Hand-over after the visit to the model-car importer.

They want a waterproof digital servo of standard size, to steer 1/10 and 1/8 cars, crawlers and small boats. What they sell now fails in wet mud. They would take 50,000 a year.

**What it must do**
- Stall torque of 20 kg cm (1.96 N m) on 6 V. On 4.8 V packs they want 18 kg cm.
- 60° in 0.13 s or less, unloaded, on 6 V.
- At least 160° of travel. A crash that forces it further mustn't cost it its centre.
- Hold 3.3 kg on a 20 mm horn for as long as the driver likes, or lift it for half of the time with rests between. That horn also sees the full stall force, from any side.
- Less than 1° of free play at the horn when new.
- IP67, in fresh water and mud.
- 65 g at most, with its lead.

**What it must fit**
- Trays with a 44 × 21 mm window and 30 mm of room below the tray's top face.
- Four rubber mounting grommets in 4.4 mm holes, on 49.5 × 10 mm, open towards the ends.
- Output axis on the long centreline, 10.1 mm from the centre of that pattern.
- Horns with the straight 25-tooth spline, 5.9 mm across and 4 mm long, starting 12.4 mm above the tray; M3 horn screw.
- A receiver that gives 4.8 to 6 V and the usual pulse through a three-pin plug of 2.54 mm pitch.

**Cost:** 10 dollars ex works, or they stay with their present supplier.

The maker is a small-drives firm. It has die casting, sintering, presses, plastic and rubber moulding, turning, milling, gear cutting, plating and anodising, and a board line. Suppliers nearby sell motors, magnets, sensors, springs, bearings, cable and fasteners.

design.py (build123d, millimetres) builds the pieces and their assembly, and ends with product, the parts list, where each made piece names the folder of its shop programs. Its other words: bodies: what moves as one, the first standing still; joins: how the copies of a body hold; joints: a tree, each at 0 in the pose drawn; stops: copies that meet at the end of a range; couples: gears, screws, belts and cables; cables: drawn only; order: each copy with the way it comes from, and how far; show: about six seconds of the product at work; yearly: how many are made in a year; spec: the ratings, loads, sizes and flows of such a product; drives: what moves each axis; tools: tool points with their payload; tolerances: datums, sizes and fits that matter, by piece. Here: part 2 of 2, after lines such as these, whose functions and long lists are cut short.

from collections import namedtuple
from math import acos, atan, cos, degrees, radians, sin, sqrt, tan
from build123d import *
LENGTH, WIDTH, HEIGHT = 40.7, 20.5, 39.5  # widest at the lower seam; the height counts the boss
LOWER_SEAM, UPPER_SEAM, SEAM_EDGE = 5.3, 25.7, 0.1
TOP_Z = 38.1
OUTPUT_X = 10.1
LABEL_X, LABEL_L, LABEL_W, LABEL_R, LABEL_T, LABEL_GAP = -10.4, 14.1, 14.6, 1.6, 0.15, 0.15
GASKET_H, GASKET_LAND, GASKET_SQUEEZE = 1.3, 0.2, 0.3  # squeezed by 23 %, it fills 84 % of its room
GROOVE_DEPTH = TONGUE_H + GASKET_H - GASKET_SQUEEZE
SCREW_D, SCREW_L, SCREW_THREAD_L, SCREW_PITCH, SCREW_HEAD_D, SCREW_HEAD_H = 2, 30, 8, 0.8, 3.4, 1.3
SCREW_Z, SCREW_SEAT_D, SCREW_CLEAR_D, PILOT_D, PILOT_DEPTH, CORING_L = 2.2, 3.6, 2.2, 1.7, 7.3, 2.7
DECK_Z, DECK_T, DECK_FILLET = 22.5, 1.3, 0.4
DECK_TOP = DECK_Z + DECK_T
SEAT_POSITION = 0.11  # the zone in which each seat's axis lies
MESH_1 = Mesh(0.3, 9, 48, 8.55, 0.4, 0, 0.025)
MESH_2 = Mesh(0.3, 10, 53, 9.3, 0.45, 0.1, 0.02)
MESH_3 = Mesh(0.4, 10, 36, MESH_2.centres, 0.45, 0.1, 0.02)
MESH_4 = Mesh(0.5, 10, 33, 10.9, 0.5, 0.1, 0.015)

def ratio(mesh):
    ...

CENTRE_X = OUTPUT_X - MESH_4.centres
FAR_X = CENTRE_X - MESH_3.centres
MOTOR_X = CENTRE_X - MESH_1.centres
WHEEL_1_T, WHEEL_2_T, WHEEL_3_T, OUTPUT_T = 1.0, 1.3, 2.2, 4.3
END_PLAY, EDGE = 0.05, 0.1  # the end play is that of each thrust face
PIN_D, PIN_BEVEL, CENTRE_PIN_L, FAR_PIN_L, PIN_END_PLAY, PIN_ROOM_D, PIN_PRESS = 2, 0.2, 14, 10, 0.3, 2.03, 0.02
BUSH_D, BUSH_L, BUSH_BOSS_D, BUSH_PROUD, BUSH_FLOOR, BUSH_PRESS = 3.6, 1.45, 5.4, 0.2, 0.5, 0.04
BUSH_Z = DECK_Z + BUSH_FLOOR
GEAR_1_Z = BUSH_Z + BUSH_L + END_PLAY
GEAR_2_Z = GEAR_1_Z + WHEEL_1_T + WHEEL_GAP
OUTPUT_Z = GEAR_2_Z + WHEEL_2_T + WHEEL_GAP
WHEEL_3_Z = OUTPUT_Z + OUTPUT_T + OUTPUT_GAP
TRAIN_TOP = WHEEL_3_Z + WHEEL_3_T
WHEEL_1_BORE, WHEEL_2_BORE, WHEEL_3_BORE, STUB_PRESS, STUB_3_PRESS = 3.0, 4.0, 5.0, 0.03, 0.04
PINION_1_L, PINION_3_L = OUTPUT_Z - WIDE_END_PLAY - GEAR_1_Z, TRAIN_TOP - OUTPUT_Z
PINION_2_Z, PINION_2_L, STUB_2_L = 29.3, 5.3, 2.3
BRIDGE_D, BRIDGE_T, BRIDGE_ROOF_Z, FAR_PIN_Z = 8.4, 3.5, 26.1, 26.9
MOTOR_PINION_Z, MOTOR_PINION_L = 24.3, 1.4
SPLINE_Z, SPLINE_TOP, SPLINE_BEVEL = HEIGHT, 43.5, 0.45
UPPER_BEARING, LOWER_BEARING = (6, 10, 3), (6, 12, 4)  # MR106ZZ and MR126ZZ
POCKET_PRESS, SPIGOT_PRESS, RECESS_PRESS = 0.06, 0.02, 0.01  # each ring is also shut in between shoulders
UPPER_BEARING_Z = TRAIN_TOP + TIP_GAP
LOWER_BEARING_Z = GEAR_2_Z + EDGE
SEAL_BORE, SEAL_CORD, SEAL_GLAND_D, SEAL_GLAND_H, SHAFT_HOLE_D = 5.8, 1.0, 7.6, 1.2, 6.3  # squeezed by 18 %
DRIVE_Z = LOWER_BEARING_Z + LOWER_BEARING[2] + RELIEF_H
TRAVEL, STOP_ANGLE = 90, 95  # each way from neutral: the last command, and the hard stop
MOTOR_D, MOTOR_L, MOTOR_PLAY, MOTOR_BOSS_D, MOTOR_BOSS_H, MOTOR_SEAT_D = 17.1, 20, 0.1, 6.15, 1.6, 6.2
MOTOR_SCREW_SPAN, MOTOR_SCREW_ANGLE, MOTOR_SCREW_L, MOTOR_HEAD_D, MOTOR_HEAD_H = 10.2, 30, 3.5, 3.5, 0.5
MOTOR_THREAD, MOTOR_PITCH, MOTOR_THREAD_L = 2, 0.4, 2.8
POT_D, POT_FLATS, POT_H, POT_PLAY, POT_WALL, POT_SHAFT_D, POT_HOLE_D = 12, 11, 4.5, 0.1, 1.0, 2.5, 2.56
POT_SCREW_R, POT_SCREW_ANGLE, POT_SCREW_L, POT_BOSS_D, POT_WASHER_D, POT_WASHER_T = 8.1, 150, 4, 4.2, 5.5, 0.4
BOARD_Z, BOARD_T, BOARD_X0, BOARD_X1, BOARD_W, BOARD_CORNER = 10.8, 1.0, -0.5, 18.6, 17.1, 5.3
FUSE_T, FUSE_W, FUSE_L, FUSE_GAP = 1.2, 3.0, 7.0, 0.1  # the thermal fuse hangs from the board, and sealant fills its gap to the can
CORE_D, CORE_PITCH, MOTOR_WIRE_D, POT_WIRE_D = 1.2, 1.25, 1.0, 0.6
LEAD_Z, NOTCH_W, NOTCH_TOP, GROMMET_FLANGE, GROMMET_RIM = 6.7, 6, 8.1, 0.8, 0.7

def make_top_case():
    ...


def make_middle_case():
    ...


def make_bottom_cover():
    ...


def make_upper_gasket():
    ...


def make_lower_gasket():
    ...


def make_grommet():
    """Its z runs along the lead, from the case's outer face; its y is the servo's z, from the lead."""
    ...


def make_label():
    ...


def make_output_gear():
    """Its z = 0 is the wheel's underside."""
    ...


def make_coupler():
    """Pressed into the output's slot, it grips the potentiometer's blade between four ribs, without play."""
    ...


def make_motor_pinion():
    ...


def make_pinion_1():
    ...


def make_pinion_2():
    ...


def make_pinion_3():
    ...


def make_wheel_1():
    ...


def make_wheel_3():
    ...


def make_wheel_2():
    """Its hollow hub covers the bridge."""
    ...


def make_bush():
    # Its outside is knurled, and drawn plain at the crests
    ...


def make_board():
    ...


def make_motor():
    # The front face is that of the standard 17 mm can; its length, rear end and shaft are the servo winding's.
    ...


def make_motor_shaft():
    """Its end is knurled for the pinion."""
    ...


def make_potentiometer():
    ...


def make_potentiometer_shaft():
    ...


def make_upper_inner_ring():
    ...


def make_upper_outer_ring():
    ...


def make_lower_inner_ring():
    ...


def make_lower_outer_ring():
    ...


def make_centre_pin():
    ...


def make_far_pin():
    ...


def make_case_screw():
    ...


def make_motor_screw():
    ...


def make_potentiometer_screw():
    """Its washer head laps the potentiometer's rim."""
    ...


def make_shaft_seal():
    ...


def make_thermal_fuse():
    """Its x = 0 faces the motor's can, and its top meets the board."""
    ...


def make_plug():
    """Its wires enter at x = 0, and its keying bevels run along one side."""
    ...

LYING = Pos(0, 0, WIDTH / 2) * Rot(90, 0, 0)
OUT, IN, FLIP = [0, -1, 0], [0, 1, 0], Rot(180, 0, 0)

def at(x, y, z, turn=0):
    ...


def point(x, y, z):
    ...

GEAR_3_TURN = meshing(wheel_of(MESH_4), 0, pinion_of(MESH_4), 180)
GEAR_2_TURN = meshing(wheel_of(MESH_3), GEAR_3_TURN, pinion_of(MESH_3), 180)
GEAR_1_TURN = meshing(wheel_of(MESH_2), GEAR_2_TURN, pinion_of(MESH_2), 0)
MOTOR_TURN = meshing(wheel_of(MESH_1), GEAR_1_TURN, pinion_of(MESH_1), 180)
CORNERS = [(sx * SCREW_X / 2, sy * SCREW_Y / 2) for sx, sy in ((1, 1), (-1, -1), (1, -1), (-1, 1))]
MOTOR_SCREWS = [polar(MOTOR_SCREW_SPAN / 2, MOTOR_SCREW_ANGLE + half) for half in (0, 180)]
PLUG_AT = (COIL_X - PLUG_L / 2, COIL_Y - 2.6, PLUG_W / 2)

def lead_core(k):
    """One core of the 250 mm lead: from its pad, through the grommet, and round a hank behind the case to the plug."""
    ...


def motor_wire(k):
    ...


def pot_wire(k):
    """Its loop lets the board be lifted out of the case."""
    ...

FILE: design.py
if __name__ == "__main__":
    bush, case_screw, motor_screw = make_bush(), make_case_screw(), make_motor_screw()
    assembly = Compound(children=[
        LYING * make_middle_case(),  # Middle case-1
        LYING * make_top_case(),  # Top case-1
        LYING * make_bottom_cover(),  # Bottom cover-1
        at(LABEL_X, 0, TOP_Z - LABEL_T) * make_label(),  # Label-1
        at(0, 0, UPPER_SEAM - GROOVE_DEPTH + GASKET_H / 2) * make_upper_gasket(),  # Upper gasket-1
        at(0, 0, LOWER_SEAM - GROOVE_DEPTH + GASKET_H / 2) * make_lower_gasket(),  # Lower gasket-1
        at(LENGTH / 2, 0, LEAD_Z, 90) * Rot(90, 0, 0) * make_grommet(),  # Grommet-1
        *[at(x, y, SCREW_Z) * FLIP * case_screw for x, y in CORNERS],  # Case screw
        at(MOTOR_X, 0, DECK_Z) * make_motor(),  # Motor-1
        at(MOTOR_X, 0, DECK_Z) * make_motor_shaft(),  # Motor shaft-1
        *[at(MOTOR_X + x, y, DECK_TOP) * motor_screw for x, y in MOTOR_SCREWS],  # Motor screw
        at(MOTOR_X, 0, MOTOR_PINION_Z + MOTOR_PINION_L, MOTOR_TURN) * FLIP * make_motor_pinion(),  # Motor pinion-1
        at(CENTRE_X, 0, BUSH_Z) * bush,  # Bush-1
        at(CENTRE_X, 0, TRAIN_TOP + END_PLAY + BUSH_L) * FLIP * bush,  # Bush-2
        at(CENTRE_X, 0, BUSH_Z) * make_centre_pin(),  # Centre pin-1
        at(FAR_X, 0, FAR_PIN_Z) * make_far_pin(),  # Far pin-1
        at(CENTRE_X, 0, GEAR_1_Z, GEAR_1_TURN) * make_wheel_1(),  # First wheel-1
        at(CENTRE_X, 0, GEAR_1_Z + PINION_1_L, GEAR_1_TURN) * FLIP * make_pinion_1(),  # First pinion-1
        at(FAR_X, 0, GEAR_2_Z, GEAR_2_TURN) * make_wheel_2(),  # Second wheel-1
        at(FAR_X, 0, PINION_2_Z + PINION_2_L, GEAR_2_TURN) * FLIP * make_pinion_2(),  # Second pinion-1
        at(CENTRE_X, 0, TRAIN_TOP, GEAR_3_TURN) * FLIP * make_wheel_3(),  # Third wheel-1
        at(CENTRE_X, 0, OUTPUT_Z, GEAR_3_TURN) * make_pinion_3(),  # Third pinion-1
        at(OUTPUT_X, 0, OUTPUT_Z) * make_output_gear(),  # Output gear-1
        at(OUTPUT_X, 0, DRIVE_Z) * make_coupler(),  # Coupler-1
        at(OUTPUT_X, 0, LOWER_BEARING_Z) * make_lower_inner_ring(),  # Lower inner ring-1
        at(OUTPUT_X, 0, LOWER_BEARING_Z) * make_lower_outer_ring(),  # Lower outer ring-1
        at(OUTPUT_X, 0, UPPER_BEARING_Z) * make_upper_inner_ring(),  # Upper inner ring-1
        at(OUTPUT_X, 0, UPPER_BEARING_Z) * make_upper_outer_ring(),  # Upper outer ring-1
        at(OUTPUT_X, 0, UPPER_BEARING_Z + UPPER_BEARING[2] + SEAL_GLAND_H - SEAL_CORD / 2) * make_shaft_seal(),  # Shaft seal-1
        at(OUTPUT_X, 0, DECK_Z) * make_potentiometer(),  # Potentiometer-1
        at(OUTPUT_X, 0, DECK_Z) * make_potentiometer_shaft(),  # Potentiometer shaft-1
        at(OUTPUT_X, 0, DECK_Z - POT_H, POT_SCREW_ANGLE) * Pos(POT_SCREW_R, 0) * FLIP * make_potentiometer_screw(),  # Potentiometer screw-1
        at(0, 0, BOARD_Z) * make_board(),  # Board-1
        at(MOTOR_X + MOTOR_D / 2 + FUSE_GAP, 0, BOARD_Z) * make_thermal_fuse(),  # Thermal fuse-1
        Pos(PLUG_AT) * make_plug(),  # Plug-1
    ])


def thread(male, d, pitch, z0, z1, x=0, y=0):
    return {"male": male, "d": d, "pitch": pitch, "from": [x, y, z0], "to": [x, y, z1]}


def hinge(name, x, z, **more):
    return {"name": name, "type": "hinge", "on": "case", "moves": name, "at": point(x, 0, z), "axis": OUT, **more}


def put(copies, side, travel):
    return {"put": copies, "from": side, "travel": travel}


def gear_seats(*seats):
    """Each is its x, a z on its axis, and its diameter."""
    return {"features": [{"at": [x, 0, z], "d": d, "position": SEAT_POSITION} for x, z, d in seats]}


def stub_fit(d, z):
    return {"features": [{"at": [d / 2, 0, z], "size": "h6"}]}


def copies(name, count):
    return [f"{name}-{k + 1}" for k in range(count)]


MOTOR = "brushed DC can motor 17 x 20, 6 V, 27800 rpm, 10 mN m and 5 A at stall, knurled 1.5 mm shaft"
POT = "servo potentiometer 12 mm, 5k linear, 220 deg, flatted 2.5 mm shaft"
UPPER, LOWER = "ball bearing MR106ZZ 6 x 10 x 3", "ball bearing MR126ZZ 6 x 12 x 4"
CASE = {"material": "PA6-GF30", "finish": "#232325 plastic"}
ALUMINIUM = {"material": "aluminium 7075-T6", "finish": "aluminium"}
BRONZE = {"material": "phosphor bronze", "finish": "bronze"}
BRASS = {"material": "brass C360", "finish": "brass"}
HARD = {"material": "hardened steel, 60 HRC", "finish": "ground steel"}
NBR = {"material": "rubber NBR", "finish": "black rubber"}
SCREW = {"material": "stainless steel 304", "finish": "stainless steel"}

product = {
    "name": "Waterproof digital servo, standard size, 20 kg cm",
    "yearly": 50000,
    "pieces": {
        "Top case": {"folder": "top_case", **CASE},
        "Middle case": {"folder": "middle_case", **CASE},
        "Bottom cover": {"folder": "bottom_cover", **CASE},
        "Label": {"folder": "label", "material": "PET", "finish": "#e4e5e8 plastic"},
        "Upper gasket": {"folder": "upper_gasket", "material": "silicone", "finish": "red rubber"},
        "Lower gasket": {"folder": "lower_gasket", "material": "silicone", "finish": "red rubber"},
        "Grommet": {"folder": "grommet", **NBR},
        "Output gear": {"folder": "output_gear", **ALUMINIUM},
        "Coupler": {"folder": "coupler", "material": "acetal (POM)", "finish": "white plastic"},
        "Motor pinion": {"folder": "motor_pinion", **BRASS},
        "First wheel": {"folder": "first_wheel", **ALUMINIUM},
        "Second wheel": {"folder": "second_wheel", **ALUMINIUM},
        "Third wheel": {"folder": "third_wheel", **ALUMINIUM},
        "First pinion": {"folder": "first_pinion", **BRONZE},
        "Second pinion": {"folder": "second_pinion", **BRONZE},
        "Third pinion": {"folder": "third_pinion", **BRONZE},
        "Bush": {"folder": "bush", **BRASS},
        "Board": {"folder": "board", "material": "FR4", "finish": "green plastic"},
        "Motor": {"bought": MOTOR, "material": "steel", "finish": "zinc steel", "grams": 18,
                  "threads": [thread(False, MOTOR_THREAD, MOTOR_PITCH, 0, -MOTOR_THREAD_L, x, y) for x, y in MOTOR_SCREWS]},
        "Motor shaft": {"bought": MOTOR, **HARD, "grams": 0.3},
        "Potentiometer": {"bought": POT, "material": "PBT-GF30", "finish": "dark green plastic", "grams": 1.2},
        "Potentiometer shaft": {"bought": POT, **BRASS, "grams": 0.5},
        "Upper inner ring": {"bought": UPPER, **HARD, "grams": 0.25},
        "Upper outer ring": {"bought": UPPER, **HARD, "grams": 0.55},
        "Lower inner ring": {"bought": LOWER, **HARD, "grams": 0.46},
        "Lower outer ring": {"bought": LOWER, **HARD, "grams": 1.2},
        "Centre pin": {"bought": "hardened dowel pin 2 m6 x 14, steel, ISO 8734", **HARD, "grams": 0.35},
        "Far pin": {"bought": "hardened dowel pin 2 m6 x 10, steel, ISO 8734", **HARD, "grams": 0.25},
        "Case screw": {"bought": "thread-forming screw for plastics 2 x 30, small pan head, stainless", **SCREW, "grams": 0.75,
                       "threads": [thread(True, SCREW_D, -SCREW_PITCH, SCREW_THREAD_L - SCREW_L, -SCREW_L)]},
        "Potentiometer screw": {"bought": "thread-forming screw for plastics 2 x 4, washer head 5.5, stainless", **SCREW, "grams": 0.18,
                                "threads": [thread(True, SCREW_D, -SCREW_PITCH, 0, -POT_SCREW_L)]},
        "Motor screw": {"bought": "wafer-head screw M2 x 3.5, stainless, with a locking patch", **SCREW, "grams": 0.1,
                        "threads": [thread(True, MOTOR_THREAD, MOTOR_PITCH, 0, -MOTOR_SCREW_L)]},
        "Shaft seal": {"bought": f"ORING {SEAL_BORE:g}x{SEAL_CORD:g}", **NBR},
        "Thermal fuse": {"bought": "flat thermal fuse 7 x 3 x 1.2, 5 A, opening temperature to be settled by test", "material": "PBT-GF30", "finish": "white plastic", "grams": 0.1},
        "Plug": {"bought": "JR servo plug, 3 contacts at 2.54 mm, keyed, 3 A lasting and 5 A peak", "material": "PA6", "finish": "black plastic", "grams": 0.6},
    },
    # The upper inner ring is a close slip fit, which the output drags round; the motor's armature stays in its can
    "bodies": {
        "case": ["Middle case-1"],
        "output": ["Output gear-1", "Coupler-1", "Lower outer ring-1", "Upper inner ring-1", "Potentiometer shaft-1"],
        "third gear": ["Third wheel-1", "Third pinion-1"],
        "second gear": ["Second wheel-1", "Second pinion-1"],
        "first gear": ["First wheel-1", "First pinion-1"],
        "rotor": ["Motor shaft-1", "Motor pinion-1"],
    },
    "joins": [
        ["Motor pinion-1", "Motor shaft-1", "press"],
        ["First pinion-1", "First wheel-1", "press"],
        ["Second pinion-1", "Second wheel-1", "press"],
        ["Third pinion-1", "Third wheel-1", "press"],
        ["Coupler-1", "Output gear-1", "press"],
        ["Potentiometer shaft-1", "Coupler-1", "press"],
        ["Lower outer ring-1", "Output gear-1", "press"],
        ["Lower inner ring-1", "Middle case-1", "press"],
        ["Upper outer ring-1", "Top case-1", "press"],
        ["Bush-1", "Middle case-1", "press"],
        ["Bush-2", "Top case-1", "press"],
        ["Centre pin-1", "Bush-1", "press"],
        ["Far pin-1", "Middle case-1", "press"],
        # Screws hold the motor and the potentiometer, and posts the board; each is also bedded in neutral-curing silicone sealant, which peels off.
        ["Motor-1", "Middle case-1", "glue"],
        ["Potentiometer-1", "Middle case-1", "glue"],
        ["Board-1", "Middle case-1", "glue"],
        # The thermal fuse is soldered to the board, and the sealant beds it against the can
        ["Thermal fuse-1", "Board-1", "glue"],
        ["Label-1", "Top case-1", "glue"],
    ],
    # The gears and the O-ring run in grease, which isn't drawn
    "joints": [
        hinge("output", OUTPUT_X, UPPER_BEARING_Z, range=[-TRAVEL, TRAVEL]),
        hinge("third gear", CENTRE_X, WHEEL_3_Z),
        hinge("second gear", FAR_X, PINION_2_Z + STUB_2_L),
        hinge("first gear", CENTRE_X, GEAR_2_Z),
        hinge("rotor", MOTOR_X, DECK_Z),
    ],
    "stops": [{"joint": "output", "at": end, "between": ["Output gear-1", "Top case-1"]} for end in (-STOP_ANGLE, STOP_ANGLE)],
    "couples": [
        {"follows": "third gear", "drive": "output", "ratio": -ratio(MESH_4), "between": ["Third pinion-1", "Output gear-1"]},
        {"follows": "second gear", "drive": "third gear", "ratio": -ratio(MESH_3), "between": ["Second pinion-1", "Third wheel-1"]},
        {"follows": "first gear", "drive": "second gear", "ratio": -ratio(MESH_2), "between": ["First pinion-1", "Second wheel-1"]},
        {"follows": "rotor", "drive": "first gear", "ratio": -ratio(MESH_1), "between": ["Motor pinion-1", "First wheel-1"]},
    ],
    # At 6 V the train's drag leaves 26700 rpm: 60 deg in 0.126 s. The controller's limit leaves 4.1 A and 8.1 mN m at stall: x 336 x 0.72 is 1.96 N m.
    "drives": [{"joint": "output", "by": ["Motor-1", "Motor shaft-1"], "rated": 0.65, "peak": 1.96, "speed": 477, "brake": False}],
    # The load hangs on a 20 mm horn, which comes loose in the box and isn't drawn
    "tools": [{"on": "Output gear-1", "at": point(OUTPUT_X + 20, 0, SPLINE_TOP), "payload_kg": 3.3}],
    # Rails: 4.8 to 6 V from the receiver, 4.1 A at stall, by the lead's middle core and its minus core; 3.3 V, 10 mA from U2.
    # The whole supply passes the slow 4 A chip fuse F1, on the board, and the thermal fuse F2.
    # Motor: the bridge Q1 to Q4 over the shunt R6, by two wires from J2. Potentiometer: 3.3 V, ground and the ADC of U1, by three wires from J3.
    # Command: the lead's third core, through R1 to U1. There is no holding brake and no stop button: the receiver's switch cuts the supply.
    # U1 reads the motor's current from R6, and its heat from the thermistor R8, which the board's sealant beds against the can.
    # Position loop, dead time, watchdog, the 4.1 A limit and its fall to 1.1 A after 2 s of stall, and lower at 85 C, are U1's program, which isn't written
    # All wires have PVC insulation, and the three cores are one flat lead, parted at its ends
    "cables": [
        *[{"d": CORE_D, "finish": "black rubber", "through": lead_core(k)} for k in range(3)],
        *[{"d": MOTOR_WIRE_D, "finish": f"{colour} rubber", "through": motor_wire(k)} for k, colour in enumerate(("red", "brown"))],
        *[{"d": POT_WIRE_D, "finish": f"{colour} rubber", "through": pot_wire(k)} for k, colour in enumerate(("red", "yellow", "green"))],
    ],
    "order": [
        {"group": "motor", "steps": [{"put": ["Motor-1", "Motor shaft-1"]}, put(["Motor pinion-1"], OUT, 5)]},
        {"group": "first gear", "steps": [{"put": ["First wheel-1"]}, put(["First pinion-1"], OUT, 5)]},
        {"group": "second gear", "steps": [{"put": ["Second wheel-1"]}, put(["Second pinion-1"], OUT, 5)]},
        {"group": "third gear", "steps": [{"put": ["Third wheel-1"]}, put(["Third pinion-1"], IN, 5)]},
        {"group": "output", "steps": [{"put": ["Output gear-1"]}, put(["Coupler-1"], IN, 10),
                                      put(["Lower inner ring-1", "Lower outer ring-1"], IN, 6)]},
        {"group": "top", "steps": [{"put": ["Top case-1"]}, put(["Shaft seal-1", "Bush-2"], IN, 15),
                                   put(["Upper inner ring-1", "Upper outer ring-1"], IN, 15)]},
        {"group": "bottom", "steps": [{"put": ["Bottom cover-1"]}, put(["Lower gasket-1"], OUT, 10)]},
        {"group": "board", "steps": [{"put": ["Board-1"]}, put(["Thermal fuse-1"], IN, 8)]},
        {"put": ["Middle case-1"]},
        put(["Bush-1", "Far pin-1"], OUT, 10),
        put(["Centre pin-1"], OUT, 10),
        put(["Upper gasket-1"], OUT, 16),
        put(["@motor"], IN, 25),
        put(copies("Motor screw", 2), OUT, 12),
        put(["Potentiometer-1", "Potentiometer shaft-1"], IN, 32),
        put(["Potentiometer screw-1"], IN, 22),
        # Plug, grommet and board are on the lead, and the wires soldered, before the board goes in
        put(["@board"], IN, 10),
        put(["Grommet-1"], IN, 6),
        put(["@first gear"], OUT, 15),
        put(["@second gear"], OUT, 15),
        put(["@output"], OUT, 12),
        put(["@third gear"], OUT, 18),
        put(["@top"], OUT, 20),
        put(["@bottom"], IN, 10),
        put(copies("Case screw", 4), IN, 34),
        put(["Label-1"], OUT, 8),
        put(["Plug-1"], [0, 0, 1], 20),
    ],
    "show": [
        {"move": {"output": 45}, "seconds": 0.8},
        {"move": {"output": -45}, "seconds": 1.2},
        {"move": {"output": TRAVEL}, "seconds": 1.5},
        {"move": {"output": -TRAVEL}, "seconds": 1.7},
        {"move": {"output": 0}, "seconds": 0.8},
    ],
    "tolerances": {
        "Middle case": gear_seats((OUTPUT_X, LOWER_BEARING_Z + LOWER_BEARING[2] / 2, LOWER_BEARING[0] + SPIGOT_PRESS),
                                  (CENTRE_X, BUSH_Z + BUSH_L / 2, BUSH_D - BUSH_PRESS),
                                  (FAR_X, FAR_PIN_Z + PIN_D / 2, PIN_D - PIN_PRESS),
                                  (MOTOR_X, DECK_Z + DECK_T / 2, MOTOR_SEAT_D)),
        "Top case": gear_seats((OUTPUT_X, UPPER_BEARING_Z + UPPER_BEARING[2] / 2, UPPER_BEARING[1] - POCKET_PRESS),
                               (CENTRE_X, TRAIN_TOP + BUSH_L / 2, BUSH_D - BUSH_PRESS),
                               (FAR_X, FAR_PIN_Z + FAR_PIN_L - PIN_D / 2, PIN_D)),
        "First pinion": stub_fit(WHEEL_1_BORE + STUB_PRESS, PINION_1_L - WHEEL_1_T / 2),
        "Second pinion": stub_fit(WHEEL_2_BORE + STUB_PRESS, PINION_2_L - STUB_2_L / 2),
        "Third pinion": stub_fit(WHEEL_3_BORE + STUB_3_PRESS, PINION_3_L - WHEEL_3_T / 2),
    },
    # The 55 g count the lead and the grease, about 4 g, which are no pieces here
    "spec": {"grams": 55, "volts": 6, "ip": 67, "loads": [{"joint": "output", "newton_metres": 1.96}]},
}
